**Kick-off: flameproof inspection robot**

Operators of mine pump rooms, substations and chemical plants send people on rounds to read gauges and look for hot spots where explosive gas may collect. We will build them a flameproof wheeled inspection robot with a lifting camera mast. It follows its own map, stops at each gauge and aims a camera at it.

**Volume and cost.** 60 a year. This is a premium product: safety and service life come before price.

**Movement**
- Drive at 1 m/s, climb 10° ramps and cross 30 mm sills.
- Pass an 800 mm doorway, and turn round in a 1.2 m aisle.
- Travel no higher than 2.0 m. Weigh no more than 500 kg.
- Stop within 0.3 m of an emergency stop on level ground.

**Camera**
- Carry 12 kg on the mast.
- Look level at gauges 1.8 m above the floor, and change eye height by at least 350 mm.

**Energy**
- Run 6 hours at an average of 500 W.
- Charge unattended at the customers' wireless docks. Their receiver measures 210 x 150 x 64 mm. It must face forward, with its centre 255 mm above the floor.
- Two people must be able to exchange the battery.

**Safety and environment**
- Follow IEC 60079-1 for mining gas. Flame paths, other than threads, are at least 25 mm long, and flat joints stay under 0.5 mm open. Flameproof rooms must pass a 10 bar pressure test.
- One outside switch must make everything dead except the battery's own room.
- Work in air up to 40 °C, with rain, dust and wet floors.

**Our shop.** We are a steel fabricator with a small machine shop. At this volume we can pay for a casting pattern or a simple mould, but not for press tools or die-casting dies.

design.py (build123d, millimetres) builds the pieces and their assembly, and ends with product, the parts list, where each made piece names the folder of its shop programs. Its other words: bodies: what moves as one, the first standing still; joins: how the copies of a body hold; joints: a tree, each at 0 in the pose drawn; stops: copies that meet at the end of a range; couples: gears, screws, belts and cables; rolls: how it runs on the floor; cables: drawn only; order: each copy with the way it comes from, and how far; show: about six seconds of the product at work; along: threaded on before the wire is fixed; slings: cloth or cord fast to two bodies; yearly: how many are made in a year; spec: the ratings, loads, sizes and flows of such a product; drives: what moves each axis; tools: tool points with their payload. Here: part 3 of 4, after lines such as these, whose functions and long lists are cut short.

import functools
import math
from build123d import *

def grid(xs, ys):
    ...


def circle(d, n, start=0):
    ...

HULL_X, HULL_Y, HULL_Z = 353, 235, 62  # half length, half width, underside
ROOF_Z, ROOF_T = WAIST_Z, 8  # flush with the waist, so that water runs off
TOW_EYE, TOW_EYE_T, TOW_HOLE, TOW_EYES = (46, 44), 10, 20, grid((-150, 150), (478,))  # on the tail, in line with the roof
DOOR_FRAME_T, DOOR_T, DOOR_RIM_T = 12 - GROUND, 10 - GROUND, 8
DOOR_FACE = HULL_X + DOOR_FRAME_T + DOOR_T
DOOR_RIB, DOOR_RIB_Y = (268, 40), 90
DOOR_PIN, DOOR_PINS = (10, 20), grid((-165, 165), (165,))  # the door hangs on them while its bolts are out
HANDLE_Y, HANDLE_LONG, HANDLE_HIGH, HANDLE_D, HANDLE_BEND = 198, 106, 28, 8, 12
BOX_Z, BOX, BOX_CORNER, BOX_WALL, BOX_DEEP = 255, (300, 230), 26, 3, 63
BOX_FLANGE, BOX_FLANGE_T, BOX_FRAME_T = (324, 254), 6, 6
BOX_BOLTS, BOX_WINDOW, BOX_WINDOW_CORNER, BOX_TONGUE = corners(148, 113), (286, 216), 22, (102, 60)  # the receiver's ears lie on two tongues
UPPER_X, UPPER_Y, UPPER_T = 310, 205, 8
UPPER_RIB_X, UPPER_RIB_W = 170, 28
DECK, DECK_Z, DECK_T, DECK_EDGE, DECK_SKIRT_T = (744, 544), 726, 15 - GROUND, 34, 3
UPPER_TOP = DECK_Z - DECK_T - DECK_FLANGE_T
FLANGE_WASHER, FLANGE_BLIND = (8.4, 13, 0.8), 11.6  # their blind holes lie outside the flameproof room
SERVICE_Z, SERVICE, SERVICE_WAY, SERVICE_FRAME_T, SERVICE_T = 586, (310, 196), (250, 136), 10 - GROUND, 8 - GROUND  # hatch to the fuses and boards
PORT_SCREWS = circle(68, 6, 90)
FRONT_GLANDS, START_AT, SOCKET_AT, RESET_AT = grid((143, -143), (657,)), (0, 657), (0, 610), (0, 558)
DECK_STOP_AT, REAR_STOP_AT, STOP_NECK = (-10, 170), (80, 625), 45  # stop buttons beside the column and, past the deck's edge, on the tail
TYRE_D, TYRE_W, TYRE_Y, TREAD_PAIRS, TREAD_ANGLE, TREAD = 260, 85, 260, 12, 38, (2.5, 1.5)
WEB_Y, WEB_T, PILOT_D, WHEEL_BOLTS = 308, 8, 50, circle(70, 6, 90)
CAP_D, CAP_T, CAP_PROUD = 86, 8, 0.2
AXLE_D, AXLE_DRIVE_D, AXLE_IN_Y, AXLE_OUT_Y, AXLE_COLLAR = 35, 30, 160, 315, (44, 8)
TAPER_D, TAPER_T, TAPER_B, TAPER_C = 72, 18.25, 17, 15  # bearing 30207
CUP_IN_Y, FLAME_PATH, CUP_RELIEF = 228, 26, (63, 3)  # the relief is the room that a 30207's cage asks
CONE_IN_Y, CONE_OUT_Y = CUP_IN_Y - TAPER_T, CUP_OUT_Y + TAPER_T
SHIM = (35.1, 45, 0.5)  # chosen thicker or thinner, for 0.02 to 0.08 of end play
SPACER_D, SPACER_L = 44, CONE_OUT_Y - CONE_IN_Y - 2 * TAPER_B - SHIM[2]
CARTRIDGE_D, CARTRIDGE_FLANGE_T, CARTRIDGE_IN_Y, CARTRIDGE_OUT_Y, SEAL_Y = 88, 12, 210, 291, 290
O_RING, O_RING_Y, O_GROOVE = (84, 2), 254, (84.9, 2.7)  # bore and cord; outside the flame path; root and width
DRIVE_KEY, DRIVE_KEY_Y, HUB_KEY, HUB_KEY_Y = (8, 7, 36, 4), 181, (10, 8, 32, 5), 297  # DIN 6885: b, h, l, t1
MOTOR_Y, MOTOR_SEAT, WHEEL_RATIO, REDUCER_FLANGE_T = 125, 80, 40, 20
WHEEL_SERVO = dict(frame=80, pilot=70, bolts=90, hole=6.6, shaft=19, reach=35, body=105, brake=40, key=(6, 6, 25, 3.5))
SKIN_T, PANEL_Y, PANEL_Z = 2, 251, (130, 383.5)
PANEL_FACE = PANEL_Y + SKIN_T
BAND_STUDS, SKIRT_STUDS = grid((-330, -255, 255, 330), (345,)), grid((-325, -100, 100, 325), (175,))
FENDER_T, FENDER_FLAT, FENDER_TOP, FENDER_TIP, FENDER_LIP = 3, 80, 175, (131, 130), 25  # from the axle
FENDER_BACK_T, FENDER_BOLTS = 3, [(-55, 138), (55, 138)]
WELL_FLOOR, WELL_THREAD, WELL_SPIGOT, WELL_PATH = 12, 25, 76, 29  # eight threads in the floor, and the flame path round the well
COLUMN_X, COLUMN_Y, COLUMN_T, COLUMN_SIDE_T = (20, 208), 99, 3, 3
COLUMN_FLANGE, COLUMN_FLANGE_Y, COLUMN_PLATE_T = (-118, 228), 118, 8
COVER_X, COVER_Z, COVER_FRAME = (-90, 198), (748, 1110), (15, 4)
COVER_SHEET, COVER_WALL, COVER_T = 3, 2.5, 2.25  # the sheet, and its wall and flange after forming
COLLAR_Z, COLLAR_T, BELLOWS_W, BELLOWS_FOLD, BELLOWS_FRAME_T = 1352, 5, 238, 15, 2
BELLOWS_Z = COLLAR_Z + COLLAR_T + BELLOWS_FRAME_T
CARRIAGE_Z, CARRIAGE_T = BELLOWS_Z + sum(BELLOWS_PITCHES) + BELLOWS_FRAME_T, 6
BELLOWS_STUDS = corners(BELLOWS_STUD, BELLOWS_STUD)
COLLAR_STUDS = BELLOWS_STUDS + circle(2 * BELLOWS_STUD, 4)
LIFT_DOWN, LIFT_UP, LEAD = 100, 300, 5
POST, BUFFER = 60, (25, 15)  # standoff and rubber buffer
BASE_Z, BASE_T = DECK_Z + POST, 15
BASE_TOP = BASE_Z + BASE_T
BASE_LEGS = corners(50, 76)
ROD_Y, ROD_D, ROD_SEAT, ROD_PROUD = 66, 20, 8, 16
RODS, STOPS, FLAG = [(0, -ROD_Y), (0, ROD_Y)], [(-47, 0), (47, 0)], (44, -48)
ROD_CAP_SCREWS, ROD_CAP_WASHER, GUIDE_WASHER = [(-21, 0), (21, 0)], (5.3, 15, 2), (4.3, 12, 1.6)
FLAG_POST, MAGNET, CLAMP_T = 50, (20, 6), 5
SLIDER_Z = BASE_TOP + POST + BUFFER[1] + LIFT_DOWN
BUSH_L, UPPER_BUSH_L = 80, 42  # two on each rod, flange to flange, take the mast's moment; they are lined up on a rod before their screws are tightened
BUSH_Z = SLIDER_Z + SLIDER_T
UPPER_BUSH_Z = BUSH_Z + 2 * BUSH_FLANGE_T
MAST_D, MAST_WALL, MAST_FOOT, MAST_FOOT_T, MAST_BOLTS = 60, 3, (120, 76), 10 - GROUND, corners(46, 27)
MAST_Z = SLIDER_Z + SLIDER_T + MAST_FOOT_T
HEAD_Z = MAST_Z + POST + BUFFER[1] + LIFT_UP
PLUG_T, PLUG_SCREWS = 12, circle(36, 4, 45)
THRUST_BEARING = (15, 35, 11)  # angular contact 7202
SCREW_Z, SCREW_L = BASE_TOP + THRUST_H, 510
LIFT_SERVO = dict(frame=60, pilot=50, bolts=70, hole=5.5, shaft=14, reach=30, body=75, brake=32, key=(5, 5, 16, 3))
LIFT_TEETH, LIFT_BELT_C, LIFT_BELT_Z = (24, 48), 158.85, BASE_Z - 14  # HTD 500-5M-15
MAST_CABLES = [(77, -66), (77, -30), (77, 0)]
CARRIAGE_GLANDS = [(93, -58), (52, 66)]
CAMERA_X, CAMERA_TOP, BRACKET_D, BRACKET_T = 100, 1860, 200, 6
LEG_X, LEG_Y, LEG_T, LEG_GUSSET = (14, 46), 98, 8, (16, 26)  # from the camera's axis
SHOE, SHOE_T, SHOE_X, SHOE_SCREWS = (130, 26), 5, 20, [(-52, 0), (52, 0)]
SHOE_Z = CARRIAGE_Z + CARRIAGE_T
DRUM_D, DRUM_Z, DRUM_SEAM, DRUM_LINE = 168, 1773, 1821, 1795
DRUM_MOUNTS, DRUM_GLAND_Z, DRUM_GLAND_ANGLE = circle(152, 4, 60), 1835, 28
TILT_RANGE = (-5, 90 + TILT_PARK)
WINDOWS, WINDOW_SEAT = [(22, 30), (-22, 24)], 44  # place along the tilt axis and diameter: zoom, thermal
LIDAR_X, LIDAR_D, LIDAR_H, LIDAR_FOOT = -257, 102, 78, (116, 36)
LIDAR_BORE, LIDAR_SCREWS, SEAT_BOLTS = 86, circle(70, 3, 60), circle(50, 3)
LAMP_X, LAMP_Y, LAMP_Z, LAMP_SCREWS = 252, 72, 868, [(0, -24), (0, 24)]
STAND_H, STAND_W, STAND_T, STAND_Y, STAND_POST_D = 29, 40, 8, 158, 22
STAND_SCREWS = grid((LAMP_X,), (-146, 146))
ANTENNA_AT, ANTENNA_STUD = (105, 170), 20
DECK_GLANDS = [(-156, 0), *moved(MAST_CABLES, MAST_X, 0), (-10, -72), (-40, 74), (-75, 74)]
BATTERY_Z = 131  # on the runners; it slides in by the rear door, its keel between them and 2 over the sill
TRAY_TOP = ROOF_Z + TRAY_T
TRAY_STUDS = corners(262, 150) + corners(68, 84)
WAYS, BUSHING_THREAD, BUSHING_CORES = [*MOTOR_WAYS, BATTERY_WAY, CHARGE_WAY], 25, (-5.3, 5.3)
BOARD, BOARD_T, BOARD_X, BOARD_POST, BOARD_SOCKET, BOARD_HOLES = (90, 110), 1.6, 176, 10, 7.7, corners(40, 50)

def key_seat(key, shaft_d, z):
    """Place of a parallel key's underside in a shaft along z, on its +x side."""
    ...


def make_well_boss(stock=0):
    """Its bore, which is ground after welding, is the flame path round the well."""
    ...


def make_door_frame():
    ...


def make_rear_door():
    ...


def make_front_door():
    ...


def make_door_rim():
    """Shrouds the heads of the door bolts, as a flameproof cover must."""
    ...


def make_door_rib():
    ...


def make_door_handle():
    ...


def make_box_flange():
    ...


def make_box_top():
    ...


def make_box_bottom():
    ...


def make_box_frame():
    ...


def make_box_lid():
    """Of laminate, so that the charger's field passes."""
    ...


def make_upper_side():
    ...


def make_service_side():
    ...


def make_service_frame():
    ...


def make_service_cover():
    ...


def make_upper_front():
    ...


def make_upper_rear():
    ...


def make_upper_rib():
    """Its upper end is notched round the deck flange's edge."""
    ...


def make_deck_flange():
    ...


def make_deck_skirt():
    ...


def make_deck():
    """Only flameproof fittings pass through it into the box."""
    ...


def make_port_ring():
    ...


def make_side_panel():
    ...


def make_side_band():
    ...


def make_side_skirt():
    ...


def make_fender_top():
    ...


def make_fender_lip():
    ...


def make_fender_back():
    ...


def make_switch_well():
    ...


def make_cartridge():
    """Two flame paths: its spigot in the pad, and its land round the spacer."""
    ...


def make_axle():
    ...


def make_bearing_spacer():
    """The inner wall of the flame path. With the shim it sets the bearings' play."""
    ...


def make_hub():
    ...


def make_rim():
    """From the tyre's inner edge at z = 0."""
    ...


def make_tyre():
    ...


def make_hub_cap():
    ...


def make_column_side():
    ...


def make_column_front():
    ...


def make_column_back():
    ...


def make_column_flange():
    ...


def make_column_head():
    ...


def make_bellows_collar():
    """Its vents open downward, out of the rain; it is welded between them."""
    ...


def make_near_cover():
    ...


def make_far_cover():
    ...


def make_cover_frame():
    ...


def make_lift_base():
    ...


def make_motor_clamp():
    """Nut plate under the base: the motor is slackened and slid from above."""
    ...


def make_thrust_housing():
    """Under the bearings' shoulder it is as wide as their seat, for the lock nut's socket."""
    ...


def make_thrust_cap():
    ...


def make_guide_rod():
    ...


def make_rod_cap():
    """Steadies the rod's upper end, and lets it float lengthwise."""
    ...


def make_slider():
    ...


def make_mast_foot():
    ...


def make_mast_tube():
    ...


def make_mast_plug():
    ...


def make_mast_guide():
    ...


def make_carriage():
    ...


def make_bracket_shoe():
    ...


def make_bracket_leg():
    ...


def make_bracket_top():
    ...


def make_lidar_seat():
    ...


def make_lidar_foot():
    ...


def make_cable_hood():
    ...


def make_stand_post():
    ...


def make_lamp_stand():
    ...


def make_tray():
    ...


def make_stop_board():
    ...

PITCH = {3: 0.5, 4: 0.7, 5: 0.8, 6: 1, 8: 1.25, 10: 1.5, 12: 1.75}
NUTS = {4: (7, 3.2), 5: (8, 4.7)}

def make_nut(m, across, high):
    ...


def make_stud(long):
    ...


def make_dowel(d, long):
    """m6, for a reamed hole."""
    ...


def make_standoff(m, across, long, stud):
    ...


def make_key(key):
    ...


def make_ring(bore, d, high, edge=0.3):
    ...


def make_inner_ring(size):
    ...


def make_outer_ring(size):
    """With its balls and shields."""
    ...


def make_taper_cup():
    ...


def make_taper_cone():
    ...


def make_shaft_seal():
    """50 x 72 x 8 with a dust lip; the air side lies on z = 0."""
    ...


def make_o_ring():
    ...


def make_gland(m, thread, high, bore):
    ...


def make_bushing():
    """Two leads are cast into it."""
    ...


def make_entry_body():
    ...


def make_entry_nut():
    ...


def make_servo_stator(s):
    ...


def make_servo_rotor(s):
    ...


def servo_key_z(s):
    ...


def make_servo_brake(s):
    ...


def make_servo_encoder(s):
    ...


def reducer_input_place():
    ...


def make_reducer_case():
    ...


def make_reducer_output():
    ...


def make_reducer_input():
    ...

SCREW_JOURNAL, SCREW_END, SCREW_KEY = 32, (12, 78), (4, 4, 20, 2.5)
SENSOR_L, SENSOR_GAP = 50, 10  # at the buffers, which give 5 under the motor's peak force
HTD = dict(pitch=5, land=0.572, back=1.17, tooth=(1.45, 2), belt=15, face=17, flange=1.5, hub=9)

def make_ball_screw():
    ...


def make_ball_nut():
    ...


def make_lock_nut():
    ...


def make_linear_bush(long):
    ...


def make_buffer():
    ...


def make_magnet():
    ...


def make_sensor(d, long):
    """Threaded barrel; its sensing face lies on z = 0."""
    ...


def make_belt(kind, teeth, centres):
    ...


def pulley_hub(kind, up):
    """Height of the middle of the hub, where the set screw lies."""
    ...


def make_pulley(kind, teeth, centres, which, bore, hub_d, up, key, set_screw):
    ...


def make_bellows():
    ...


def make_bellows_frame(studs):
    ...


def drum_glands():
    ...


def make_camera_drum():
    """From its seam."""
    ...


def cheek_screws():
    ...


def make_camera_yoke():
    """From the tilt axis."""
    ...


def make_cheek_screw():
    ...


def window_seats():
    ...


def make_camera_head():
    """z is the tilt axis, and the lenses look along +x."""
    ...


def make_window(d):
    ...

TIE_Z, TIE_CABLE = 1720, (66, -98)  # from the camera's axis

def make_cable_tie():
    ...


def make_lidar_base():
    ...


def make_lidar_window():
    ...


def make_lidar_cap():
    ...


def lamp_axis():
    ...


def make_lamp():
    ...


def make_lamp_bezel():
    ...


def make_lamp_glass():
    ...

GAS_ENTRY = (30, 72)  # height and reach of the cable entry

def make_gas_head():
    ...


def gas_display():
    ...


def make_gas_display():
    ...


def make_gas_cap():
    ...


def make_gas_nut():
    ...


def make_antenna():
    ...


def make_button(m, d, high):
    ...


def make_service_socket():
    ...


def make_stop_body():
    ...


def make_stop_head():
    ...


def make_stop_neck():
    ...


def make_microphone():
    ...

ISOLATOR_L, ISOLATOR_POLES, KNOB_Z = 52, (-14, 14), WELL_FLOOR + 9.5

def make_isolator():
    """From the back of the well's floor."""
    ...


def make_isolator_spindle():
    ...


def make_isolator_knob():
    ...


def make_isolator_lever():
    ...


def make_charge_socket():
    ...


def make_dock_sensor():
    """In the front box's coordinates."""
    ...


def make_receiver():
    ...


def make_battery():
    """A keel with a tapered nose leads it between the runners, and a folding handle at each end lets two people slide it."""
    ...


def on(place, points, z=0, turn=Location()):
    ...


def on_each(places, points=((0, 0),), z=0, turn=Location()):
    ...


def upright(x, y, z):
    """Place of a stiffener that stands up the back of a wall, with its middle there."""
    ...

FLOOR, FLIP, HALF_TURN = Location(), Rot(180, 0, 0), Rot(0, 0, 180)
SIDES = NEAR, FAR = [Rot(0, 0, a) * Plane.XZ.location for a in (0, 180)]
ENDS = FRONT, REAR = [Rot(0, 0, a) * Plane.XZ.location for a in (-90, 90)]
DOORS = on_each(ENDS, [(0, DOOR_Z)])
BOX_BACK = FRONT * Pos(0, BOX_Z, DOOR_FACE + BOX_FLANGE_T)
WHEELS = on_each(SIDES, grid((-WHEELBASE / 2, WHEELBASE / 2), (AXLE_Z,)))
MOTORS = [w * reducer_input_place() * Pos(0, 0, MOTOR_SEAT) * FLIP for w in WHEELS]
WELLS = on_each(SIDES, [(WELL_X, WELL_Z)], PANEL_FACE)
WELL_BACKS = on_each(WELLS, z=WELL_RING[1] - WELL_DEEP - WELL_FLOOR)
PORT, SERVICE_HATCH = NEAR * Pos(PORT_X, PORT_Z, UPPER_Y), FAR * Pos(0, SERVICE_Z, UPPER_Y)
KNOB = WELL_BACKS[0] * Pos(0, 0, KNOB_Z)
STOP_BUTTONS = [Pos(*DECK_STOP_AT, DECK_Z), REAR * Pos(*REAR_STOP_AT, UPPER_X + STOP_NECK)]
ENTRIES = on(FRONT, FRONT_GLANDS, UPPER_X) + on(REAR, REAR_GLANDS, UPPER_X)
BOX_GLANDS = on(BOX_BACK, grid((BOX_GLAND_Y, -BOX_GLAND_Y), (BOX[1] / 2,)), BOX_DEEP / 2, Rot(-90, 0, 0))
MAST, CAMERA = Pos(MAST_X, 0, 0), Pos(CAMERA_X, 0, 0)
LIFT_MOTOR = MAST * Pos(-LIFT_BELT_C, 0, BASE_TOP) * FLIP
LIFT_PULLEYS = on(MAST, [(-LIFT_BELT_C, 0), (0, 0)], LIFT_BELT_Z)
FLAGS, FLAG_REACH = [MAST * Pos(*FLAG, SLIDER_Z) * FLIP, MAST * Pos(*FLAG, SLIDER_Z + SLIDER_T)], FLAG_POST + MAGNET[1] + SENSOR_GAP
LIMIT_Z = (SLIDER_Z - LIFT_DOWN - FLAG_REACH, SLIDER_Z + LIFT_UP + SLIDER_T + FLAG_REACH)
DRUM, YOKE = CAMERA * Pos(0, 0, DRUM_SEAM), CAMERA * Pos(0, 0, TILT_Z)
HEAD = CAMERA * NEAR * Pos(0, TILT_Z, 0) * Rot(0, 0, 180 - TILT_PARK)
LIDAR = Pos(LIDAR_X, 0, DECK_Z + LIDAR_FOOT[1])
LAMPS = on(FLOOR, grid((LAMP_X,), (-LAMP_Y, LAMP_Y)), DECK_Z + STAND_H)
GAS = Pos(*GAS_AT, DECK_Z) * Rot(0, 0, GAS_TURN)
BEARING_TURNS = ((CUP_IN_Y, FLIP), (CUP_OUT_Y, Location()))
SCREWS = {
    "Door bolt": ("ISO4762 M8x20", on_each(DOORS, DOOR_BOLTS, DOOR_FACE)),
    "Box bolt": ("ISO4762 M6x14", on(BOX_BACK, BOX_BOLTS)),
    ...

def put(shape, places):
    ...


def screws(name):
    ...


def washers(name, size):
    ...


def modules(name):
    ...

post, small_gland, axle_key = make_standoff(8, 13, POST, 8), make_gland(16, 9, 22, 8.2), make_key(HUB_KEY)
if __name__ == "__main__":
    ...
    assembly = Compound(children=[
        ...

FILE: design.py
        *put(make_well_boss(), on_each(WELLS, z=HULL_Y - PANEL_FACE)),  # Well boss
        *put(make_door_frame(), on_each(DOORS, z=HULL_X)),  # Door frame
        DOORS[0] * Pos(0, 0, DOOR_FACE - DOOR_T) * make_front_door(),  # Front door-1
        DOORS[1] * Pos(0, 0, DOOR_FACE - DOOR_T) * make_rear_door(),  # Rear door-1
        *put(make_door_rim(), on_each(DOORS, z=DOOR_FACE)),  # Door rim
        *put(make_door_rib(), [door * upright(y, 0, DOOR_FACE - DOOR_T) for door in DOORS for y in (-DOOR_RIB_Y, DOOR_RIB_Y)]),  # Door rib
        *put(make_dowel(*DOOR_PIN), on_each(DOORS, DOOR_PINS, HULL_X)),  # Door pin
        *put(make_door_handle(), on_each(DOORS, grid((-HANDLE_Y, HANDLE_Y), (0,)), DOOR_FACE)),  # Door handle
        BOX_BACK * Pos(0, 0, -BOX_FLANGE_T) * make_box_flange(),  # Box flange-1
        BOX_BACK * make_box_top(),  # Box top-1
        BOX_BACK * HALF_TURN * make_box_bottom(),  # Box bottom-1
        BOX_BACK * Pos(0, 0, BOX_DEEP) * make_box_frame(),  # Box frame-1
        BOX_BACK * Pos(0, 0, BOX_DEEP + BOX_FRAME_T) * make_box_lid(),  # Box lid-1
        BOX_BACK * make_receiver(),  # Charging receiver-1
        BOX_BACK * make_dock_sensor(),  # Dock sensor-1
        BOX_GLANDS[0] * make_gland(16, 9, 12, 10.2),  # Signal gland-1
        BOX_GLANDS[1] * make_gland(16, 9, 12, 10.2),  # Charge gland-1
        *put(make_nut(16, 20, 4), on_each(BOX_GLANDS, z=-BOX_WALL, turn=FLIP)),  # Gland nut
        NEAR * Pos(0, 0, UPPER_Y - UPPER_T) * make_upper_side(),  # Upper side-1
        FAR * Pos(0, 0, UPPER_Y - UPPER_T) * make_service_side(),  # Service side-1
        SERVICE_HATCH * make_service_frame(),  # Service frame-1
        SERVICE_HATCH * Pos(0, 0, SERVICE_FRAME_T) * make_service_cover(),  # Service cover-1
        FRONT * Pos(0, 0, UPPER_X - UPPER_T) * make_upper_front(),  # Upper front-1
        REAR * Pos(0, 0, UPPER_X - UPPER_T) * make_upper_rear(),  # Upper rear-1
        *put(make_upper_rib(), [side * upright(x, (ROOF_Z + UPPER_TOP) / 2, UPPER_Y - UPPER_T) for side in SIDES for x in (-UPPER_RIB_X, UPPER_RIB_X)]),  # Upper rib
        Pos(0, 0, UPPER_TOP) * make_deck_flange(),  # Deck flange-1
        *put(make_deck_skirt(), on_each([FLOOR, HALF_TURN], z=DECK_Z - DECK_EDGE)),  # Deck skirt
        Pos(0, 0, DECK_Z - DECK_T) * make_deck(),  # Deck-1
        PORT * make_port_ring(),  # Port ring-1
        PORT * make_microphone(),  # Microphone-1
        *put(make_entry_body(), ENTRIES),  # Entry gland
        *put(make_entry_nut(), ENTRIES),  # Entry gland nut
        FRONT * Pos(*START_AT, UPPER_X) * make_button(20, 32, 55),  # Start button-1
        FRONT * Pos(*RESET_AT, UPPER_X) * make_button(16, 20, 26),  # Reset button-1
        FRONT * Pos(*SOCKET_AT, UPPER_X) * make_service_socket(),  # Service socket-1
        *put(make_stop_body(), STOP_BUTTONS),  # Stop button
        *put(make_stop_head(), STOP_BUTTONS),  # Stop button head
        REAR * Pos(*REAR_STOP_AT, UPPER_X) * make_stop_neck(),  # Stop button neck-1
        *put(make_side_panel(), on_each(SIDES, z=PANEL_Y)),  # Side panel
        *put(make_side_band(), on_each(SIDES, z=PANEL_FACE)),  # Side band
        *put(make_side_skirt(), on_each(SIDES, z=PANEL_Y)),  # Side skirt
        *put(make_stud(10), on_each(SIDES, BAND_STUDS, PANEL_FACE, FLIP)),  # Band stud
        *put(make_stud(10), on_each(SIDES, SKIRT_STUDS, PANEL_Y, FLIP)),  # Skirt stud
        *put(make_nut(5, *NUTS[5]), on_each(SIDES, BAND_STUDS, PANEL_Y, FLIP)),  # Band nut
        *put(make_nut(5, *NUTS[5]), on_each(SIDES, SKIRT_STUDS, PANEL_Y - SKIN_T, FLIP)),  # Skirt nut
        *put(make_fender_back(), on_each(WHEELS, z=PANEL_FACE)),  # Fender back
        *put(make_fender_top(), on_each(WHEELS, z=PANEL_FACE + FENDER_BACK_T)),  # Fender top
        *put(make_fender_lip(), on_each(WHEELS, z=TYRE_Y + TYRE_W - FENDER_T)),  # Fender lip
        *put(make_switch_well(), WELLS),  # Switch well
        WELL_BACKS[0] * make_isolator(),  # Isolator-1
        WELL_BACKS[0] * make_isolator_spindle(),  # Isolator spindle-1
        KNOB * make_isolator_knob(),  # Isolator knob-1
        KNOB * make_isolator_lever(),  # Isolator lever-1
        WELL_BACKS[1] * make_charge_socket(),  # Charge socket-1
        *put(make_nut(WELL_THREAD, 30, 5), [WELL_BACKS[0] * Pos(0, 0, WELL_FLOOR), WELL_BACKS[1] * FLIP]),  # Panel nut
        *put(make_cartridge(), WHEELS),  # Cartridge
        *put(make_o_ring(), on_each(WHEELS, z=O_RING_Y)),  # Cartridge seal
        *put(make_taper_cup(), [w * Pos(0, 0, z) * turn for w in WHEELS for z, turn in BEARING_TURNS]),  # Axle bearing cup
        *put(make_taper_cone(), [w * Pos(0, 0, z) * turn for w in WHEELS for z, turn in BEARING_TURNS]),  # Axle bearing cone
        *put(make_bearing_spacer(), on_each(WHEELS, z=CONE_IN_Y + TAPER_B)),  # Bearing spacer
        *put(make_ring(*SHIM, 0), on_each(WHEELS, z=CONE_IN_Y + TAPER_B + SPACER_L)),  # Bearing shim
        *put(make_shaft_seal(), on_each(WHEELS, z=SEAL_Y, turn=FLIP)),  # Axle seal
        *put(make_axle(), WHEELS),  # Axle
        *put(make_key(DRIVE_KEY), [w * key_seat(DRIVE_KEY, AXLE_DRIVE_D, DRIVE_KEY_Y).location for w in WHEELS]),  # Drive key
        *put(axle_key, [w * key_seat(HUB_KEY, AXLE_D, HUB_KEY_Y).location for w in WHEELS]),  # Hub key
        *put(make_hub(), WHEELS),  # Hub
        *put(make_rim(), on_each(WHEELS, z=TYRE_Y)),  # Rim
        *put(make_tyre(), on_each(WHEELS, z=TYRE_Y)),  # Tyre
        *put(make_hub_cap(), on_each(WHEELS, z=WEB_Y + WEB_T + CAP_PROUD)),  # Hub cap
        *put(make_reducer_case(), WHEELS),  # Reducer
        *put(make_reducer_output(), WHEELS),  # Reducer output
        *put(make_reducer_input(), [w * reducer_input_place() for w in WHEELS]),  # Reducer input
        *put(make_servo_stator(WHEEL_SERVO), MOTORS),  # Wheel motor
        *put(make_servo_rotor(WHEEL_SERVO), MOTORS),  # Wheel motor rotor
        *put(make_servo_brake(WHEEL_SERVO), MOTORS),  # Wheel brake
        *put(make_servo_encoder(WHEEL_SERVO), MOTORS),  # Wheel encoder
        *put(make_key(WHEEL_SERVO["key"]), [m * key_seat(WHEEL_SERVO["key"], WHEEL_SERVO["shaft"], servo_key_z(WHEEL_SERVO)).location for m in MOTORS]),  # Motor key
        Pos(0, 0, BATTERY_Z) * make_battery(),  # Battery-1
        *put(make_stud(15), on(FLOOR, TRAY_STUDS, ROOF_Z)),  # Tray stud
        *put(make_nut(5, *NUTS[5]), on(FLOOR, TRAY_STUDS, TRAY_TOP)),  # Tray nut
        Pos(0, 0, ROOF_Z) * make_tray(),  # Tray-1
        *put(make_bushing(), on(FLOOR, WAYS, ROOF_Z)),  # Line bushing
        *put(make_standoff(3, 5.5, BOARD_POST, 5), on(Pos(BOARD_X, 0, 0), BOARD_HOLES, TRAY_TOP)),  # Board post
        Pos(BOARD_X, 0, TRAY_TOP + BOARD_POST) * make_stop_board(),  # Stop board-1
        *modules("Servo driver"),  # Servo driver
        *modules("Computer"),  # Computer
        *modules("Converter 24 V"),  # Converter 24 V
        *modules("Converter 12 V"),  # Converter 12 V
        *modules("Contactor"),  # Contactor
        *modules("Router"),  # Router
        *modules("Fuse block"),  # Fuse block
        *modules("Safety barrier"),  # Safety barrier
        *modules("Inertial unit"),  # Inertial unit
        *modules("Safety relay"),  # Safety relay
        *modules("Charge relay"),  # Charge relay
        Pos(0, 0, DECK_Z) * make_column_flange(),  # Column flange-1
        *put(make_column_side(), [NEAR * Pos(0, 0, z) for z in (COLUMN_Y - COLUMN_SIDE_T, -COLUMN_Y)]),  # Column side
        NEAR * make_column_front(),  # Column front-1
        REAR * Pos(0, 0, COLUMN_X[1] - COLUMN_T) * make_column_back(),  # Column back-1
        MAST * Pos(0, 0, HEAD_Z) * make_column_head(),  # Column head-1
        *put(small_gland, on(MAST, MAST_CABLES, HEAD_Z + COLUMN_PLATE_T)),  # Column gland

        MAST * Pos(0, 0, COLLAR_Z) * make_bellows_collar(),  # Bellows collar-1
        NEAR * Pos(0, 0, COLUMN_Y) * make_near_cover(),  # Near cover-1
        FAR * Pos(0, 0, COLUMN_Y) * make_far_cover(),  # Far cover-1
        *put(make_cover_frame(), [NEAR * Pos(0, 0, z) for z in (COLUMN_Y + COVER_T, -COLUMN_Y - COVER_T - COVER_FRAME[1])]),  # Cover frame
        *put(make_standoff(6, 10, POST, 7), on(MAST, BASE_LEGS, DECK_Z)),  # Lift leg
        MAST * Pos(0, 0, BASE_Z) * make_lift_base(),  # Lift base-1
        MAST * Pos(0, 0, BASE_TOP) * make_thrust_housing(),  # Thrust housing-1
        *put(make_outer_ring(THRUST_BEARING), [MAST * Pos(0, 0, SCREW_Z - k * THRUST_BEARING[2]) for k in (2, 1)]),  # Thrust bearing outer
        *put(make_inner_ring(THRUST_BEARING), [MAST * Pos(0, 0, SCREW_Z - k * THRUST_BEARING[2]) for k in (2, 1)]),  # Thrust bearing inner
        MAST * Pos(0, 0, SCREW_Z) * make_thrust_cap(),  # Thrust cap-1
        MAST * Pos(0, 0, SCREW_Z) * make_ball_screw(),  # Ball screw-1
        MAST * Pos(0, 0, SLIDER_Z) * make_ball_nut(),  # Ball nut-1
        MAST * Pos(0, 0, SCREW_Z - 2 * THRUST_BEARING[2]) * make_lock_nut(),  # Lock nut-1
        MAST * key_seat(SCREW_KEY, SCREW_END[0], LIFT_BELT_Z).location * make_key(SCREW_KEY),  # Screw key-1
        MAST * Pos(-LIFT_BELT_C, 0, BASE_Z - CLAMP_T) * make_motor_clamp(),  # Motor clamp-1
        LIFT_MOTOR * make_servo_stator(LIFT_SERVO),  # Lift motor-1
        LIFT_MOTOR * make_servo_rotor(LIFT_SERVO),  # Lift motor rotor-1
        LIFT_MOTOR * make_servo_brake(LIFT_SERVO),  # Lift brake-1
        LIFT_MOTOR * make_servo_encoder(LIFT_SERVO),  # Lift encoder-1
        LIFT_MOTOR * key_seat(LIFT_SERVO["key"], LIFT_SERVO["shaft"], servo_key_z(LIFT_SERVO)).location * make_key(LIFT_SERVO["key"]),  # Lift motor key-1
        LIFT_PULLEYS[0] * make_pulley(HTD, LIFT_TEETH, LIFT_BELT_C, 0, LIFT_SERVO["shaft"], 27, 1, LIFT_SERVO["key"], 5),  # Lift motor pulley-1
        LIFT_PULLEYS[1] * make_pulley(HTD, LIFT_TEETH, LIFT_BELT_C, 1, SCREW_END[0], 27, -1, SCREW_KEY, 5),  # Screw pulley-1
        LIFT_PULLEYS[1] * make_belt(HTD, LIFT_TEETH, LIFT_BELT_C),  # Lift belt-1
        *put(make_guide_rod(), on(MAST, RODS, BASE_TOP - ROD_SEAT)),  # Guide rod
        *put(make_rod_cap(), on(MAST, RODS, HEAD_Z + COLUMN_PLATE_T)),  # Rod cap
        MAST * Pos(0, 0, SLIDER_Z) * make_slider(),  # Slider-1
        *put(make_linear_bush(BUSH_L), on(MAST, RODS, BUSH_Z)),  # Linear bush
        *put(make_linear_bush(UPPER_BUSH_L), on(MAST, RODS, UPPER_BUSH_Z, FLIP)),  # Upper bush
        *put(post, on(MAST, STOPS, BASE_TOP) + on(MAST, STOPS, MAST_Z)),  # Stop post
        *put(make_buffer(), on(MAST, STOPS, BASE_TOP + POST) + on(MAST, STOPS, MAST_Z + POST)),  # Buffer
        *put(make_standoff(5, 8, FLAG_POST, 8), FLAGS),  # Flag
        *put(make_magnet(), on_each(FLAGS, z=FLAG_POST)),  # Limit magnet
        *put(make_sensor(12, SENSOR_L), [MAST * Pos(*FLAG, LIMIT_Z[0]), MAST * Pos(*FLAG, LIMIT_Z[1]) * FLIP]),  # Limit sensor
        *put(make_nut(12, 17, 4), [MAST * Pos(*FLAG, z) for z in (BASE_TOP, HEAD_Z + COLUMN_PLATE_T)]),  # Sensor nut
        MAST * Pos(0, 0, MAST_Z - MAST_FOOT_T) * make_mast_foot(),  # Mast foot-1
        MAST * Pos(0, 0, MAST_Z) * make_mast_tube(),  # Mast tube-1
        MAST * Pos(0, 0, CARRIAGE_Z - PLUG_T) * make_mast_plug(),  # Mast plug-1
        MAST * Pos(0, 0, HEAD_Z + COLUMN_PLATE_T) * make_mast_guide(),  # Mast guide-1
        MAST * Pos(0, 0, BELLOWS_Z) * make_bellows(),  # Bellows-1
        MAST * Pos(0, 0, BELLOWS_Z) * FLIP * make_bellows_frame(COLLAR_STUDS),  # Bellows frame-1
        MAST * Pos(0, 0, CARRIAGE_Z - BELLOWS_FRAME_T) * make_bellows_frame(BELLOWS_STUDS),  # Bellows top frame-1
        *put(make_nut(4, *NUTS[4]), on(MAST, BELLOWS_STUDS, SHOE_Z) + on(MAST, COLLAR_STUDS, COLLAR_Z, FLIP)),  # Bellows nut
        MAST * Pos(0, 0, CARRIAGE_Z) * make_carriage(),  # Carriage-1
        *put(small_gland, on(MAST, CARRIAGE_GLANDS, SHOE_Z)),  # Carriage gland
        *put(make_bracket_shoe(), on(CAMERA, grid((SHOE_X,), (-LEG_Y - LEG_T / 2, LEG_Y + LEG_T / 2)), SHOE_Z)),  # Bracket shoe
        *put(make_bracket_leg(), [CAMERA * NEAR * Pos(0, SHOE_Z + SHOE_T, z) for z in (LEG_Y, -LEG_Y - LEG_T)]),  # Bracket leg
        CAMERA * Pos(0, 0, CAMERA_TOP) * make_bracket_top(),  # Bracket top-1
        CAMERA * Pos(0, 0, TIE_Z) * make_cable_tie(),  # Cable tie-1
        DRUM * make_camera_drum(),  # Camera drum-1
        *put(make_gland(16, 10, 64, 8.2), [DRUM * g for g in drum_glands()]),  # Drum gland
        YOKE * make_camera_yoke(),  # Camera yoke-1
        *put(make_cheek_screw(), [YOKE * p for p in cheek_screws()]),  # Cheek screw
        HEAD * make_camera_head(),  # Camera head-1
        HEAD * window_seats()[0] * make_window(WINDOWS[0][1]),  # Zoom window-1
        HEAD * window_seats()[1] * make_window(WINDOWS[1][1]),  # Thermal window-1
        Pos(LIDAR_X, 0, DECK_Z) * make_lidar_seat(),  # Lidar seat-1
        Pos(LIDAR_X, 0, DECK_Z) * make_lidar_foot(),  # Lidar foot-1
        LIDAR * make_lidar_base(),  # Lidar-1
        LIDAR * make_lidar_window(),  # Lidar window-1
        LIDAR * make_lidar_cap(),  # Lidar cap-1
        Pos(0, 0, DECK_Z) * make_cable_hood(),  # Cable hood-1
        *put(small_gland, on(FLOOR, DECK_GLANDS, DECK_Z)),  # Deck gland
        *put(make_stand_post(), on(FLOOR, STAND_SCREWS, DECK_Z)),  # Stand post
        Pos(LAMP_X, 0, DECK_Z + STAND_H - STAND_T) * make_lamp_stand(),  # Lamp stand-1
        *put(make_lamp(), LAMPS),  # Lamp
        *put(make_lamp_bezel(), [lamp * lamp_axis() for lamp in LAMPS]),  # Lamp bezel
        *put(make_lamp_glass(), [lamp * lamp_axis() for lamp in LAMPS]),  # Lamp glass
        GAS * make_gas_head(),  # Gas detector-1
        GAS * make_gas_cap(),  # Gas detector cap-1
        GAS * gas_display() * make_gas_display(),  # Gas detector display-1
        GAS * Pos(GAS_ENTRY[1] - 8, 0, GAS_ENTRY[0]) * Rot(0, 90, 0) * make_gas_nut(),  # Gas detector nut-1
        Pos(*ANTENNA_AT, DECK_Z) * make_antenna(),  # Antenna-1
        *screws("Door bolt"),  # Door bolt
        *screws("Box bolt"),  # Box bolt
        *screws("Receiver screw"),  # Receiver screw
        *screws("Lid screw"),  # Lid screw
        *screws("Dock screw"),  # Dock screw
        *screws("Deck screw"),  # Deck screw
        *screws("Flange bolt"),  # Flange bolt
        *washers("Flange bolt", FLANGE_WASHER),  # Flange washer
        *screws("Service screw"),  # Service screw
        *screws("Port screw"),  # Port screw
        *screws("Fender screw"),  # Fender screw
        *screws("Well screw"),  # Well screw
        *screws("Knob screw"),  # Knob screw
        *screws("Cartridge bolt"),  # Cartridge bolt
        *screws("Reducer bolt"),  # Reducer bolt
        *screws("Motor screw"),  # Motor screw
        *screws("Wheel bolt"),  # Wheel bolt
        *screws("Axle screw"),  # Axle screw
        *screws("Battery bolt"),  # Battery bolt
        *screws("Module screw"),  # Module screw
        *screws("Board screw"),  # Board screw
        *screws("Column bolt"),  # Column bolt
        *screws("Cover screw"),  # Cover screw
        *screws("Base bolt"),  # Base bolt
        *screws("Rod screw"),  # Rod screw
        *screws("Thrust screw"),  # Thrust screw
        *screws("Lift motor screw"),  # Lift motor screw
        *screws("Lift set screw"),  # Lift set screw
        *screws("Ball nut screw"),  # Ball nut screw
        *screws("Bush screw"),  # Bush screw
        *screws("Mast bolt"),  # Mast bolt
        *screws("Rod cap screw"),  # Rod cap screw
        *washers("Rod cap screw", ROD_CAP_WASHER),  # Rod cap washer
        *screws("Guide screw"),  # Guide screw
        *washers("Guide screw", GUIDE_WASHER),  # Guide washer
        *screws("Carriage screw"),  # Carriage screw
        *screws("Shoe screw"),  # Shoe screw
        *screws("Camera screw"),  # Camera screw
        *screws("Lidar screw"),  # Lidar screw
        *screws("Seat bolt"),  # Seat bolt
        *screws("Lidar foot screw"),  # Lidar foot screw
        *screws("Hood screw"),  # Hood screw
        *screws("Lamp screw"),  # Lamp screw
        *screws("Stand screw"),  # Stand screw
        *screws("Gas screw"),  # Gas screw
    ])


# ======== The product
WHEEL_NAMES = ["front left wheel", "rear left wheel", "rear right wheel", "front right wheel"]
STEEL, PLATE, ALUMINIUM, BLACK, ORANGE = "mild steel S235", "structural steel S355", "aluminium 6061-T6", "#2b2d30 paint", "#f26a1b paint"


def made(names, material, finish):
    return {name: {"folder": name.lower().replace(" ", "_"), "material": material, "finish": finish} for name in names.split(", ")}


def bought(name, material, finish, grams, threads=(), **more):
    return {"bought": name, "material": material, "finish": finish, "grams": grams, **({"threads": list(threads)} if threads else {}), **more}


def thread(male, d, z0, z1, points=((0, 0),), pitch=None):
    return [{"male": male, "d": d, "pitch": pitch or PITCH.get(d, 1.5), "from": [x, y, z0], "to": [x, y, z1]} for x, y in points]


def standoff(m, long, stud, grams):
    return bought(f"hexagon standoff M{m} x {long}, male-female", "steel", "zinc steel", grams, thread(True, m, 0, -stud) + thread(False, m, long, long - 2 * m - 1))


def gland(name, finish, long, grams, material="brass"):
    return bought(name, material, finish, grams, thread(True, 16, 0, -long))


def washer(name, size):
    return bought("{}, {} x {} x {}".format(name, *size), "steel", "blackened steel", round((size[1] ** 2 - size[0] ** 2) * size[2] * 0.0062, 1))


def parallel_key(key):
    return bought("parallel key DIN6885 A {} x {} x {}".format(*key), "steel C45", "bright steel", round(key[0] * key[1] * key[2] * 0.0074, 1))


def pulley(name, grams, m, kind, bore, hub, up):
    holes = [{"male": False, "d": m, "pitch": PITCH[m], "from": [0, bore / 2, pulley_hub(kind, up)], "to": [0, hub / 2, pulley_hub(kind, up)]}]
    return bought(name, "aluminium 6061", "aluminium", grams, holes)


def servo(prefix, name, grams):
    parts = zip(("motor", "motor rotor", "brake", "encoder"), ("black paint", "ground steel", "grey steel", "black plastic"), grams)
    return {f"{prefix} {part}": bought(name, "steel, copper and aluminium", finish, g) for part, finish, g in parts}


TAPER, REDUCER = "taper roller bearing 30207, 35 x 72 x 18.25", "right-angle planetary reducer, 90 frame, 40:1, hollow output 30, 130 N m"
BALL_SCREW = "ball screw and nut 20 x 5, thread 510 long, 15.2 kN"
PAN_TILT = "flameproof pan-tilt camera, Ex d, IP66, zoom and thermal, servo motors of 0.7 N m (endless pan) and 0.42 N m (tilt) with encoders, 24 V 24 W, video by PoE"
LIDAR_UNIT, LAMP_UNIT, GAS_UNIT = "16-line lidar, intrinsically safe, 102 x 78, 12 V 9 W", "flameproof LED lamp 24 V 18 W with its lead", "four-gas detector CH4, CO, O2, H2S, 12 V 1 W"
ENTRY, STOP, HANDLE = "flameproof cable gland M20 x 1.5, cable 9 to 12", "flameproof emergency stop button, 40 mm head, twist release, 2 NC", "isolator knob with red lever, square 8"
BELLOWS = "antistatic square bellows 238 x 238, 22 folds, with end frames, 90 to 560 long"
ISOLATOR = "flameproof rotary isolator switch, Ex d, 60 V 150 A, brass bush M25 x 1.5 with a 30 mm flame path, quarter turn, with detents and end stops"
MODULE_UNITS = {
    "Servo driver": ("servo driver 48 V, 20 A rated, 60 A peak, CANopen, two-channel STO, brake output and brake release input", "dark grey paint", 450),
    "Computer": ("fanless industrial computer 24 V 35 W with CAN and a watchdog output", "aluminium", 1100),
    "Converter 24 V": ("DC-DC converter 48 V to 24 V 10 A", "aluminium", 300),
    "Converter 12 V": ("DC-DC converter 48 V to 12 V 5 A", "aluminium", 200),
    "Contactor": ("DC contactor 150 A with precharge and mirror contact, coil 24 V 5 W", "black plastic", 420),
    "Router": ("Wi-Fi and 5G router with 5 Ethernet ports, one with PoE to IEEE 802.3af, 12 V 24 W", "blue paint", 280),
    "Fuse block": ("fuse block with negative bus, 2 x 10 A and 20 A at its input stud, 5 x 30 A on a second bus, 58 V", "black plastic", 220),
    "Safety barrier": ("intrinsic safety barrier, 8 channels, 12 V", "green plastic", 380),
    "Inertial unit": ("inertial measuring unit, CAN, 12 V 0.5 W", "red paint", 40),
    "Safety relay": ("two-channel safety relay, PL e, 24 V 3 W, monitored reset, read-back, force-guided contacts: two at once, three after 0.4 s", "yellow plastic", 220),
    "Charge relay": ("two-pole charge relay 60 V 20 A with a blocking diode in each of two inputs, closed by the charger's pilot", "black plastic", 160),
}

PIECES = {
    **made("Hull floor, Hull side, Hull end, Hull roof, Hull rib, End stringer, Mid stringer, Battery runner, Axle pad, Well boss, Tow eye, Shoulder top, Shoulder end", PLATE, BLACK),
    **made("Door frame, Front door, Rear door, Door rib, Upper side, Service side, Upper front, Upper rear, Upper rib, Service frame, Service cover, Deck flange, Deck", PLATE, BLACK),
    **made("Battery rail, Battery stop, Blind cap, Panel boss, Door rim, Door handle, Box flange, Box top, Box bottom, Box frame, Deck skirt, Port ring, Side panel", STEEL, BLACK),
    **made("Fender back, Fender top, Fender lip, Column flange, Column side, Column front, Column back, Column head, Bellows collar, Cover frame", STEEL, BLACK),
    **made("Carriage, Bracket shoe, Bracket leg, Bracket top, Lamp stand, Stand post", STEEL, BLACK),
    **made("Side band, Side skirt", STEEL, ORANGE),
    **made("Thrust cap, Motor clamp, Lidar seat, Mast foot, Mast tube, Mast plug", STEEL, "zinc steel"),
    **made("Rim", "ductile iron", "zinc steel"),
    **made("Tray", "aluminium 5052-H32", "aluminium"),
    **made("Cartridge, Hub, Thrust housing", "steel C45", "blackened steel"),
    **made("Axle", "alloy steel 42CrMo4", "blackened steel"),
    **made("Guide rod", "hardened shaft steel", "chrome"),
    **made("Switch well, Hub cap", "stainless steel 304", "stainless steel"),
    **made("Bearing spacer", "phosphor bronze", "bronze"),
    **made("Tyre", "rubber NR", "#3a3a3a rubber"),  # an antistatic compound
    **made("Mast guide", "acetal (POM)", "#2b2d30 plastic"),
    **made("Box lid", "phenolic laminate", BLACK),  # the plastics outside have an antistatic paint, which their screws earth
    **made("Near cover, Far cover", "ABS V0", BLACK),
    **made("Cable hood", "PA12", BLACK),
    **made("Lift base, Slider, Rod cap", ALUMINIUM, "aluminium"),
    **made("Lidar foot", ALUMINIUM, "#34363a paint"),
    **made("Stop board", "FR4", "green plastic"),
    **{name: {"bought": kind, "finish": "stainless steel" if name == "Axle screw" else "blackened steel"} for name, (kind, places) in SCREWS.items()},
    **{name: bought(unit, "electronics", finish, grams) for name, (unit, finish, grams) in MODULE_UNITS.items()},
    **servo("Wheel", "servo motor 48 V 750 W, 80 frame, 2.4 N m, 3000 rpm, with encoder and a brake of 1.0 to 1.3 N m", (2100, 800, 600, 150)),
    **servo("Lift", "flameproof servo motor 48 V 200 W, 60 frame, 0.64 N m, with brake and absolute encoder", (850, 300, 350, 100)),
    **{name: bought("weld stud ISO 13918 PT M5 x 10", "steel", "copper", 1.6, thread(True, 5, 0.8, 10)) for name in ("Band stud", "Skirt stud")},
    "Tray stud": bought("weld stud ISO 13918 PT M5 x 15", "steel", "copper", 2.4, thread(True, 5, 0.8, 15)),
    **{name: {"bought": "ISO4032 M5"} for name in ("Band nut", "Skirt nut", "Tray nut")},
    "Door pin": {"bought": "ISO2338 {}x{}".format(*DOOR_PIN)},
    "Flange washer": washer("serrated safety washer", FLANGE_WASHER),
    "Rod cap washer": washer("thick washer DIN 7349", ROD_CAP_WASHER),
    "Guide washer": washer("thick washer DIN 7349", GUIDE_WASHER),
    "Bearing shim": washer("shim ring DIN 988, chosen to suit", SHIM),
    "Sensor nut": bought("hex lock nut M12x1", "brass", "nickel-plated", 4, thread(False, 12, 0, 4, pitch=1)),
    "Cartridge seal": {"bought": "ORING {}x{}".format(*O_RING)},
    "Bellows nut": {"bought": "ISO4032 M4", "finish": "blackened steel"},
    "Panel nut": bought("hex lock nut M25x1.5", "brass", "dark grey paint", 12, thread(False, WELL_THREAD, 0, 5)),
    "Lock nut": bought("bearing lock nut M15x1 with locking insert", "steel", "blackened steel", 14, thread(False, 15, 0, -7, pitch=1)),
    "Drive key": parallel_key(DRIVE_KEY),
    "Hub key": parallel_key(HUB_KEY),
    "Motor key": parallel_key(WHEEL_SERVO["key"]),
    "Lift motor key": parallel_key(LIFT_SERVO["key"]),
    "Screw key": parallel_key(SCREW_KEY),
    "Lift leg": standoff(6, POST, 7, 38),
    "Stop post": standoff(8, POST, 8, 65),
    "Flag": standoff(5, FLAG_POST, 8, 20),
    "Limit magnet": bought("pot magnet 20 x 6 with stud M5 x 8", "steel and NdFeB", "nickel-plated", 15, thread(True, 5, 0, -8)),
    "Line bushing": bought("flameproof line bushing M25 x 1.5, potted, with two plugged leads", "brass", "nickel-plated", 120, thread(True, BUSHING_THREAD, 0, -ROOF_T - 4)),
    "Board post": standoff(3, BOARD_POST, 5, 2),
    "Axle bearing cup": bought(TAPER, "bearing steel 100Cr6", "ground steel", 106),
    "Axle bearing cone": bought(TAPER, "bearing steel 100Cr6", "ground steel", 214),
    "Axle seal": bought("rotary shaft seal 50 x 72 x 8, type AS, nbr", "rubber", "black rubber", 35),
    **{f"Thrust bearing {ring}": bought("angular contact ball bearing 7202, 15 x 35 x 11", "bearing steel 100Cr6", "ground steel", g) for ring, g in (("inner", 14), ("outer", 32))},
    "Reducer": bought(REDUCER, "steel and aluminium", "grey paint", 3900, [
        {"male": False, "d": 6, "pitch": 1, "from": [x, MOTOR_SEAT, MOTOR_Y + z], "to": [x, MOTOR_SEAT - 14, MOTOR_Y + z]} for x, z in circle(WHEEL_SERVO["bolts"], 4, 45)]),
    "Reducer output": bought(REDUCER, "steel", "ground steel", 1000),
    "Reducer input": bought(REDUCER, "steel", "ground steel", 500),
    "Ball screw": bought(BALL_SCREW, "bearing steel", "bright steel", 1250, thread(True, 15, -SCREW_JOURNAL, -2 * THRUST_BEARING[2] + 1, pitch=1)),
    "Ball nut": bought(BALL_SCREW, "bearing steel", "grey steel", 338),
    "Linear bush": bought("linear ball bush LMK20L, 20 x 32 x 80, square flange", "bearing steel", "ground steel", 260),
    "Upper bush": bought("linear ball bush LMK20, 20 x 32 x 42, square flange", "bearing steel", "ground steel", 145),
    "Buffer": bought("rubber buffer 25 x 15 with one M8 stud", "rubber", "black rubber", 18, thread(True, 8, 0, -10)),
    "Limit sensor": bought("magnetic NAMUR limit sensor M12 x 1, switches at 13 mm from its magnet", "brass", "nickel-plated", 25, thread(True, 12, 0, -SENSOR_L, pitch=1)),
    "Lift motor pulley": pulley("timing pulley HTD 5M, 24 teeth, 15 mm belt, bore 14, keyway", 55, 5, HTD, LIFT_SERVO["shaft"], 27, 1),
    "Screw pulley": pulley("timing pulley HTD 5M, 48 teeth, 15 mm belt, bore 12, keyway", 235, 5, HTD, SCREW_END[0], 27, -1),
    "Lift belt": bought("timing belt HTD 5M, 15 wide, 500 long", "rubber", "black rubber", 26, flexible=True),
    "Bellows": bought(BELLOWS, "fabric", "#2b2d30 fabric", 480),
    "Bellows frame": bought(BELLOWS, "steel", BLACK, 245, thread(True, 4, BELLOWS_FRAME_T, BELLOWS_FRAME_T + 12, COLLAR_STUDS)),
    "Bellows top frame": bought(BELLOWS, "steel", BLACK, 240, thread(True, 4, BELLOWS_FRAME_T, BELLOWS_FRAME_T + 12, BELLOWS_STUDS)),
    "Cable tie": bought("cable tie 3.6 x 200", "PA6", "grey plastic", 1, flexible=True),
    "Camera drum": bought(PAN_TILT, "stainless steel", "aluminium", 3400, thread(False, 6, CAMERA_TOP - DRUM_SEAM, CAMERA_TOP - DRUM_SEAM - 14, DRUM_MOUNTS) + [
        {"male": False, "d": 16, "pitch": 1.5, "from": list(g.position), "to": list((g * Pos(0, 0, -14)).position)} for g in drum_glands()]),
    "Camera yoke": bought(PAN_TILT, "stainless steel", "#34363a paint", 1900),
    "Camera head": bought(PAN_TILT, "stainless steel", "#34363a paint", 1400),
    "Cheek screw": bought(PAN_TILT, "stainless steel", "stainless steel", 0.5),
    "Zoom window": bought(PAN_TILT, "glass", "clear", 5),
    "Thermal window": bought(PAN_TILT, "glass", "black paint", 7),  # coated germanium, which looks black and passes heat
    "Lidar": bought(LIDAR_UNIT, "aluminium", "aluminium", 300, thread(False, 4, 0, 7, LIDAR_SCREWS)),
    "Lidar window": bought(LIDAR_UNIT, "PC", "#1f78b4 plastic", 380),
    "Lidar cap": bought(LIDAR_UNIT, "aluminium", "aluminium", 120),
    "Lamp": bought(LAMP_UNIT, "aluminium", ORANGE, 1300, thread(False, 6, 0, 9, LAMP_SCREWS)),
    "Lamp bezel": bought(LAMP_UNIT, "rubber", "black rubber", 60),
    "Lamp glass": bought(LAMP_UNIT, "glass", "clear", 160),
    "Gas detector": bought(GAS_UNIT, "aluminium", ORANGE, 600),
    "Gas detector cap": bought(GAS_UNIT, "stainless steel", "stainless steel", 150),
    "Gas detector display": bought(GAS_UNIT, "glass", "dark grey plastic", 4),
    "Gas detector nut": bought(GAS_UNIT, "brass", "nickel-plated", 30),
    "Antenna": bought("flameproof dome antenna, Ex d, Wi-Fi and 5G, with an RF isolator potted in its brass stud M16 x 1.5", "ASA and brass", "black plastic", 165, thread(True, 16, 0, -ANTENNA_STUD)),
    "Microphone": bought("microphone capsule with sintered flame arrestor, 48 x 8, M20 x 1.5", "stainless steel", "dark grey paint", 70, thread(True, 20, 0, -UPPER_T)),
    "Charging receiver": bought("wireless charging receiver, potted, 58 V 600 W", "copper, ferrite and resin", "black plastic", 2600),
    "Dock sensor": bought("infrared docking sensor 12 V", "PBT", "#2e8fe0 plastic", 20),
    "Battery": bought("lithium iron phosphate battery 51.2 V 80 Ah with BMS protection, thermistors and 125 A main fuse, in a steel case with keel and folding handles", "cells and steel", "blue paint", 43000),
    "Isolator": bought(ISOLATOR, "brass", "nickel-plated", 420, thread(True, WELL_THREAD, 0, KNOB_Z - 0.5)),
    "Isolator spindle": bought(ISOLATOR, "stainless steel", "stainless steel", 60, thread(False, 3, KNOB_Z + 7.5, KNOB_Z + 0.5)),
    "Isolator knob": bought(HANDLE, "PA6", "black plastic", 4),
    "Isolator lever": bought(HANDLE, "PA6", "red plastic", 5),
    "Charge socket": bought("flameproof charging socket with cap, M25 x 1.5, 60 V 20 A, with pins for pilot and brake release", "brass", "dark grey paint", 160, thread(True, WELL_THREAD, -8, WELL_FLOOR)),
    "Service socket": bought("flameproof service socket with cap, Ex d, potted in a brass barrel M25 x 1.5, for an intrinsically safe circuit", "PA6 and brass", "#2e8fe0 plastic", 120, thread(True, 25, 0, -UPPER_T)),
    "Start button": bought("flameproof push button M20 x 1.5, 24 V 2 A", "stainless steel", "stainless steel", 110, thread(True, 20, 0, -UPPER_T)),
    "Reset button": bought("flameproof push button M16 x 1.5, 24 V 2 A", "stainless steel", "stainless steel", 55, thread(True, 16, 0, -UPPER_T)),
    "Stop button": bought(STOP, "brass", "yellow paint", 210, thread(True, 25, 0, -UPPER_T)),
    "Stop button head": bought(STOP, "PA6", "red plastic", 16),
    "Stop button neck": bought("flameproof thread extension M25 x 1.5, 45 long", "brass", "nickel-plated", 200, thread(True, 25, 0, -UPPER_T) + thread(False, 25, STOP_NECK, STOP_NECK - 12)),
    "Entry gland": bought(ENTRY, "brass", BLACK, 85, thread(True, 20, 0, -UPPER_T)),
    "Entry gland nut": bought(ENTRY, "brass", "nickel-plated", 25),
    **{name: gland("flameproof cable gland M16 x 1.5, cable 4 to 8", "nickel-plated", 9, 35) for name in ("Deck gland", "Column gland", "Carriage gland")},
    "Drum gland": gland("flameproof barrier gland M16 x 1.5, cable 6 to 8", "nickel-plated", 10, 80),
    "Signal gland": gland("short cable gland M16 x 1.5, blue, for intrinsically safe circuits", "#2e8fe0 plastic", 9, 12, "PA6"),
    "Charge gland": gland("short cable gland M16 x 1.5", "black plastic", 9, 12, "PA6"),
    "Gland nut": bought("hex lock nut M16x1.5", "brass", "nickel-plated", 4, thread(False, 16, 0, 4)),
}


def each(name, count=None, first=1):
    return [f"{name}-{k}" for k in range(first, first + (count or len(SCREWS[name][1])))]


def share(name, k, count=1):
    """The copies that belong to wheel, side or end number k."""
    return each(name, count, k * count + 1)


def firsts(names):
    return [f"{name}-1" for name in names.split(", ")]


def numbered(names, k):
    return [f"{name}-{k + 1}" for name in names.split(", ")]


def every(names):
    return [copy for name in names.split(", ") for copy in each(name)]


def spot(place, x=0, y=0, z=0):
    return [round(v, 3) + 0.0 for v in (place * Pos(x, y, z)).position]


def way(place, x=0, y=0, z=1):
    return spot(Location((0, 0, 0), place.orientation), x, y, z)


UP, DOWN, AHEAD, BACK, LEFT, RIGHT = [0, 0, 1], [0, 0, -1], [-1, 0, 0], [1, 0, 0], [0, -1, 0], [0, 1, 0]
SERVO_PARTS = "{0} motor, {0} motor rotor, {0} brake, {0} encoder"

BODIES = {
    "frame": firsts("Hull floor"),
    **{name: numbered("Axle, Bearing spacer, Bearing shim, Drive key, Hub key, Hub, Rim, Tyre, Hub cap, Axle screw, Reducer output", k) + share("Axle bearing cone", k, 2) + share("Wheel bolt", k, 6) for k, name in enumerate(WHEEL_NAMES)},
    **{f"{name} rotor": numbered("Wheel motor rotor, Motor key, Reducer input", k) for k, name in enumerate(WHEEL_NAMES)},
    "isolator": firsts("Isolator spindle, Isolator knob, Isolator lever, Knob screw"),
    "lift screw": firsts("Ball screw, Lock nut, Screw key, Screw pulley") + each("Thrust bearing inner", 2) + ["Lift set screw-2"],
    "lift rotor": firsts("Lift motor rotor, Lift motor key, Lift motor pulley, Lift set screw"),
    "mast": firsts("Slider, Ball nut, Mast foot, Mast tube, Mast plug, Carriage, Bracket top, Cable tie, Camera drum")
    + [copy for k in (0, 1) for copy in numbered("Linear bush, Upper bush, Flag, Limit magnet, Carriage gland, Bracket shoe, Bracket leg, Drum gland", k)]
    + share("Stop post", 1, 2) + share("Buffer", 1, 2) + ["Bellows top frame-1"] + each("Bellows nut", len(BELLOWS_STUDS)) + every("Ball nut screw, Bush screw, Mast bolt, Carriage screw, Shoe screw, Camera screw"),
    "yoke": ["Camera yoke-1"] + each("Cheek screw", 8),
    "head": firsts("Camera head, Zoom window, Thermal window"),
}


def joined(how, these, those):
    return [[a, b, how] for a in these for b in those]


JOINS = [
    *joined("weld", firsts("Hull floor, Hull roof") + each("Shoulder top", 2), each("Hull side", 2)),
    *joined("weld", firsts("Hull floor, Hull roof") + each("Hull side", 2), each("Hull end", 2)),
    *joined("weld", firsts("Hull floor, Hull roof") + each("Hull side", 2), each("Hull rib", 2)),
    *joined("weld", ["Hull floor-1"] + each("Hull rib", 2), each("Battery runner", 2)),
    *joined("weld", ["Hull floor-1"] + each("Battery runner", 2), firsts("Battery rail, Battery stop")),  # in a jig that stands for the battery
    *joined("weld", ["Hull end-2"], each("Tow eye", len(TOW_EYES))),
    *joined("weld", ["Front door-1"], each("Blind cap", len(BOX_BOLTS))),
    *joined("weld", ["Upper side-1"], each("Blind cap", len(PORT_SCREWS), len(BOX_BOLTS) + 1)),
    *joined("weld", ["Hull roof-1"], each("Shoulder end", 4) + each("Upper rib", 4) + each("Tray stud", len(TRAY_STUDS))),
    *joined("weld", ["Shoulder top-1"], ["Hull end-2", "Shoulder end-2", "Shoulder end-3"] + firsts("Upper rear, Upper side, Service side")),
    *joined("weld", ["Shoulder top-2"], ["Hull end-1", "Shoulder end-1", "Shoulder end-4"] + firsts("Upper front, Upper side, Service side")),
    *joined("weld", ["Box top-1", "Box bottom-1"], firsts("Box flange, Box frame")),
    *joined("weld", firsts("Hull roof, Deck flange, Upper front, Upper rear"), firsts("Upper side, Service side")),
    ["Service frame-1", "Service side-1", "weld"],
    *joined("weld", firsts("Hull roof, Deck flange"), firsts("Upper front, Upper rear")),
    *joined("weld", ["Deck flange-1"], each("Deck skirt", 2) + each("Upper rib", 4)),
    *joined("weld", firsts("Column flange, Column head, Bellows collar"), each("Column side", 2) + firsts("Column front, Column back")),
    *joined("weld", each("Column side", 2), firsts("Column front, Column back")),
    *joined("weld", ["Mast tube-1"], firsts("Mast foot, Mast plug")),
    *joined("weld", ["Bracket top-1"], each("Bracket leg", 2)),
    *joined("glue", ["Bellows-1"], firsts("Bellows frame, Bellows top frame")),
    ["Cable tie-1", "Bracket leg-1", "tie"],
]
for k, (door, side) in enumerate(zip(firsts("Front door, Rear door"), firsts("Upper side, Service side"))):
    JOINS += joined("weld", share("Hull side", k), share("Panel boss", k, 4) + share("Well boss", k) + share("Axle pad", k, 2) + share("End stringer", k, 2) + share("Mid stringer", k, 2))
    JOINS += joined("weld", each("Hull rib", 2), share("Mid stringer", k, 2)) + joined("weld", numbered("Hull rib, Hull end", k), [f"End stringer-{k + 1}", f"End stringer-{4 - k}"])
    JOINS += joined("weld", share("Hull end", k), share("Door frame", k)) + joined("weld", [door], share("Door rim", k) + share("Door handle", k, 2) + share("Door rib", k, 2))
    JOINS += joined("weld", [side], share("Upper rib", k, 2)) + joined("press", share("Door frame", k), share("Door pin", k, 2))
    JOINS += joined("weld", share("Side band", k), share("Band stud", k, 4)) + joined("weld", share("Side panel", k), share("Skirt stud", k, 4))
    JOINS += joined("weld", share("Bracket shoe", k), share("Bracket leg", k))
for k in range(4):
    JOINS += joined("weld", share("Fender top", k), numbered("Fender back, Fender lip", k)) + joined("overmould", share("Tyre", k), share("Rim", k))
    JOINS += joined("press", share("Cartridge", k), share("Axle bearing cup", k, 2) + share("Axle seal", k)) + joined("press", share("Axle", k), share("Axle bearing cone", k, 2))


def hinge(name, on, moves, place, axis, **more):
    return {"name": name, "type": "hinge", "on": on, "moves": moves, "at": spot(place), "axis": axis, **more}


JOINTS = [
    *[hinge(name, "frame", name, w * Pos(0, 0, CUP_IN_Y), LEFT) for name, w in zip(WHEEL_NAMES, WHEELS)],
    *[hinge(f"{name} rotor", "frame", f"{name} rotor", m, UP) for name, m in zip(WHEEL_NAMES, MOTORS)],
    hinge("isolator", "frame", "isolator", WELL_BACKS[0], LEFT, range=[0, 90], holds_by=firsts("Isolator, Isolator spindle")),
    {"name": "lift", "type": "slide", "on": "frame", "moves": "mast", "at": spot(MAST, z=SLIDER_Z), "axis": UP, "range": [-LIFT_DOWN, LIFT_UP]},
    hinge("lift screw", "frame", "lift screw", MAST * Pos(0, 0, SCREW_Z), UP),
    hinge("lift rotor", "frame", "lift rotor", LIFT_MOTOR, UP),
    hinge("pan", "mast", "yoke", CAMERA * Pos(0, 0, DRUM_Z), UP),
    hinge("tilt", "yoke", "head", HEAD, LEFT, range=list(TILT_RANGE)),
]
COUPLES = [
    *[{"follows": f"{name} rotor", "drive": name, "ratio": WHEEL_RATIO * (1 if k < 2 else -1), "between": numbered("Reducer input, Reducer output", k), "unit": True} for k, name in enumerate(WHEEL_NAMES)],
    {"follows": "lift screw", "drive": "lift", "ratio": -360 / LEAD, "between": firsts("Ball screw, Ball nut"), "unit": True},
    {"follows": "lift rotor", "drive": "lift screw", "between": firsts("Lift motor pulley, Screw pulley"), "belt": "Lift belt-1"},
]
DRIVES = [
    *[{"joint": name, "by": numbered("Wheel motor, Wheel motor rotor", k), "rated": 88, "peak": 110, "speed": 450, "brake": True} for k, name in enumerate(WHEEL_NAMES)],  # 2.4 N m x 40 x 0.92; 1.02 m/s
    {"joint": "lift", "by": firsts("Lift motor, Lift motor rotor"), "rated": 1350, "peak": 2700, "speed": 50, "brake": True},  # 0.64 N m x 2 on a 5 mm lead x 0.85
    {"joint": "pan", "by": firsts("Camera drum, Camera yoke"), "rated": 0.7, "peak": 1.05, "speed": 90},
    {"joint": "tilt", "by": firsts("Camera yoke, Camera head"), "rated": 0.42, "peak": 1, "speed": 90},
]


# ======== Order of assembly
def first(copies):
    return {"put": copies}


def fit(copies, side, travel):
    return {"put": copies, "from": side, "travel": travel}


def led(copies, *moves):
    return {"put": copies, "path": list(moves)}


def group(name, *steps):
    return {"group": name, "steps": list(steps)}


def screw_in(name, k=0, count=None):
    kind, places = SCREWS[name]
    count = count or len(places)
    return fit(share(name, k, count), way(places[k * count]), int(kind.split("x")[1]) + 12)


def keyed(copies, place):
    return fit(copies, way(place, 1, 0, 0), 12)


def hull_steps():
    yield from (first(["Hull floor-1"]), fit(each("Hull rib", 2), UP, 30), led(each("Battery runner", 2), [0, 0, 60], [720, 0, 0]), fit(firsts("Battery rail, Battery stop"), UP, 90))
    for k in (0, 1):
        yield from (fit(share("Hull side", k), way(SIDES[k]), 40), fit(share("End stringer", k, 2) + share("Mid stringer", k, 2), way(SIDES[k], z=-1), 60))
        yield fit(share("Axle pad", k, 2) + share("Panel boss", k, 4) + share("Well boss", k), way(SIDES[k]), 40)
    yield fit(["Hull roof-1"], BACK, 720)
    for k in (0, 1):
        yield from (fit(share("Hull end", k), way(ENDS[k]), 40), fit(share("Door frame", k), way(ENDS[k]), 40))
    yield from (fit(each("Tow eye", len(TOW_EYES)), BACK, 20), fit(firsts("Upper side, Service side"), UP, 80), fit(["Service frame-1"], RIGHT, 70), fit(firsts("Upper front, Upper rear") + each("Upper rib", 4), UP, 240))
    yield from (fit(each("Blind cap", len(PORT_SCREWS), len(BOX_BOLTS) + 1), RIGHT, 20), fit(each("Tray stud", len(TRAY_STUDS)), UP, 240))
    yield from (led(["Shoulder end-1", "Shoulder end-4"], [4, 0, 0], [0, 0, 240]), led(["Shoulder end-2", "Shoulder end-3"], [-4, 0, 0], [0, 0, 240]), fit(each("Shoulder top", 2), UP, 180))
    yield from (fit(["Deck flange-1"], UP, 20), fit(["Deck skirt-1"], RIGHT, 290), fit(["Deck skirt-2"], LEFT, 290))
    yield from (*[fit(share("Door pin", k, 2), way(ENDS[k]), 30) for k in (0, 1)], fit(each("Line bushing", len(WAYS)), UP, 260))
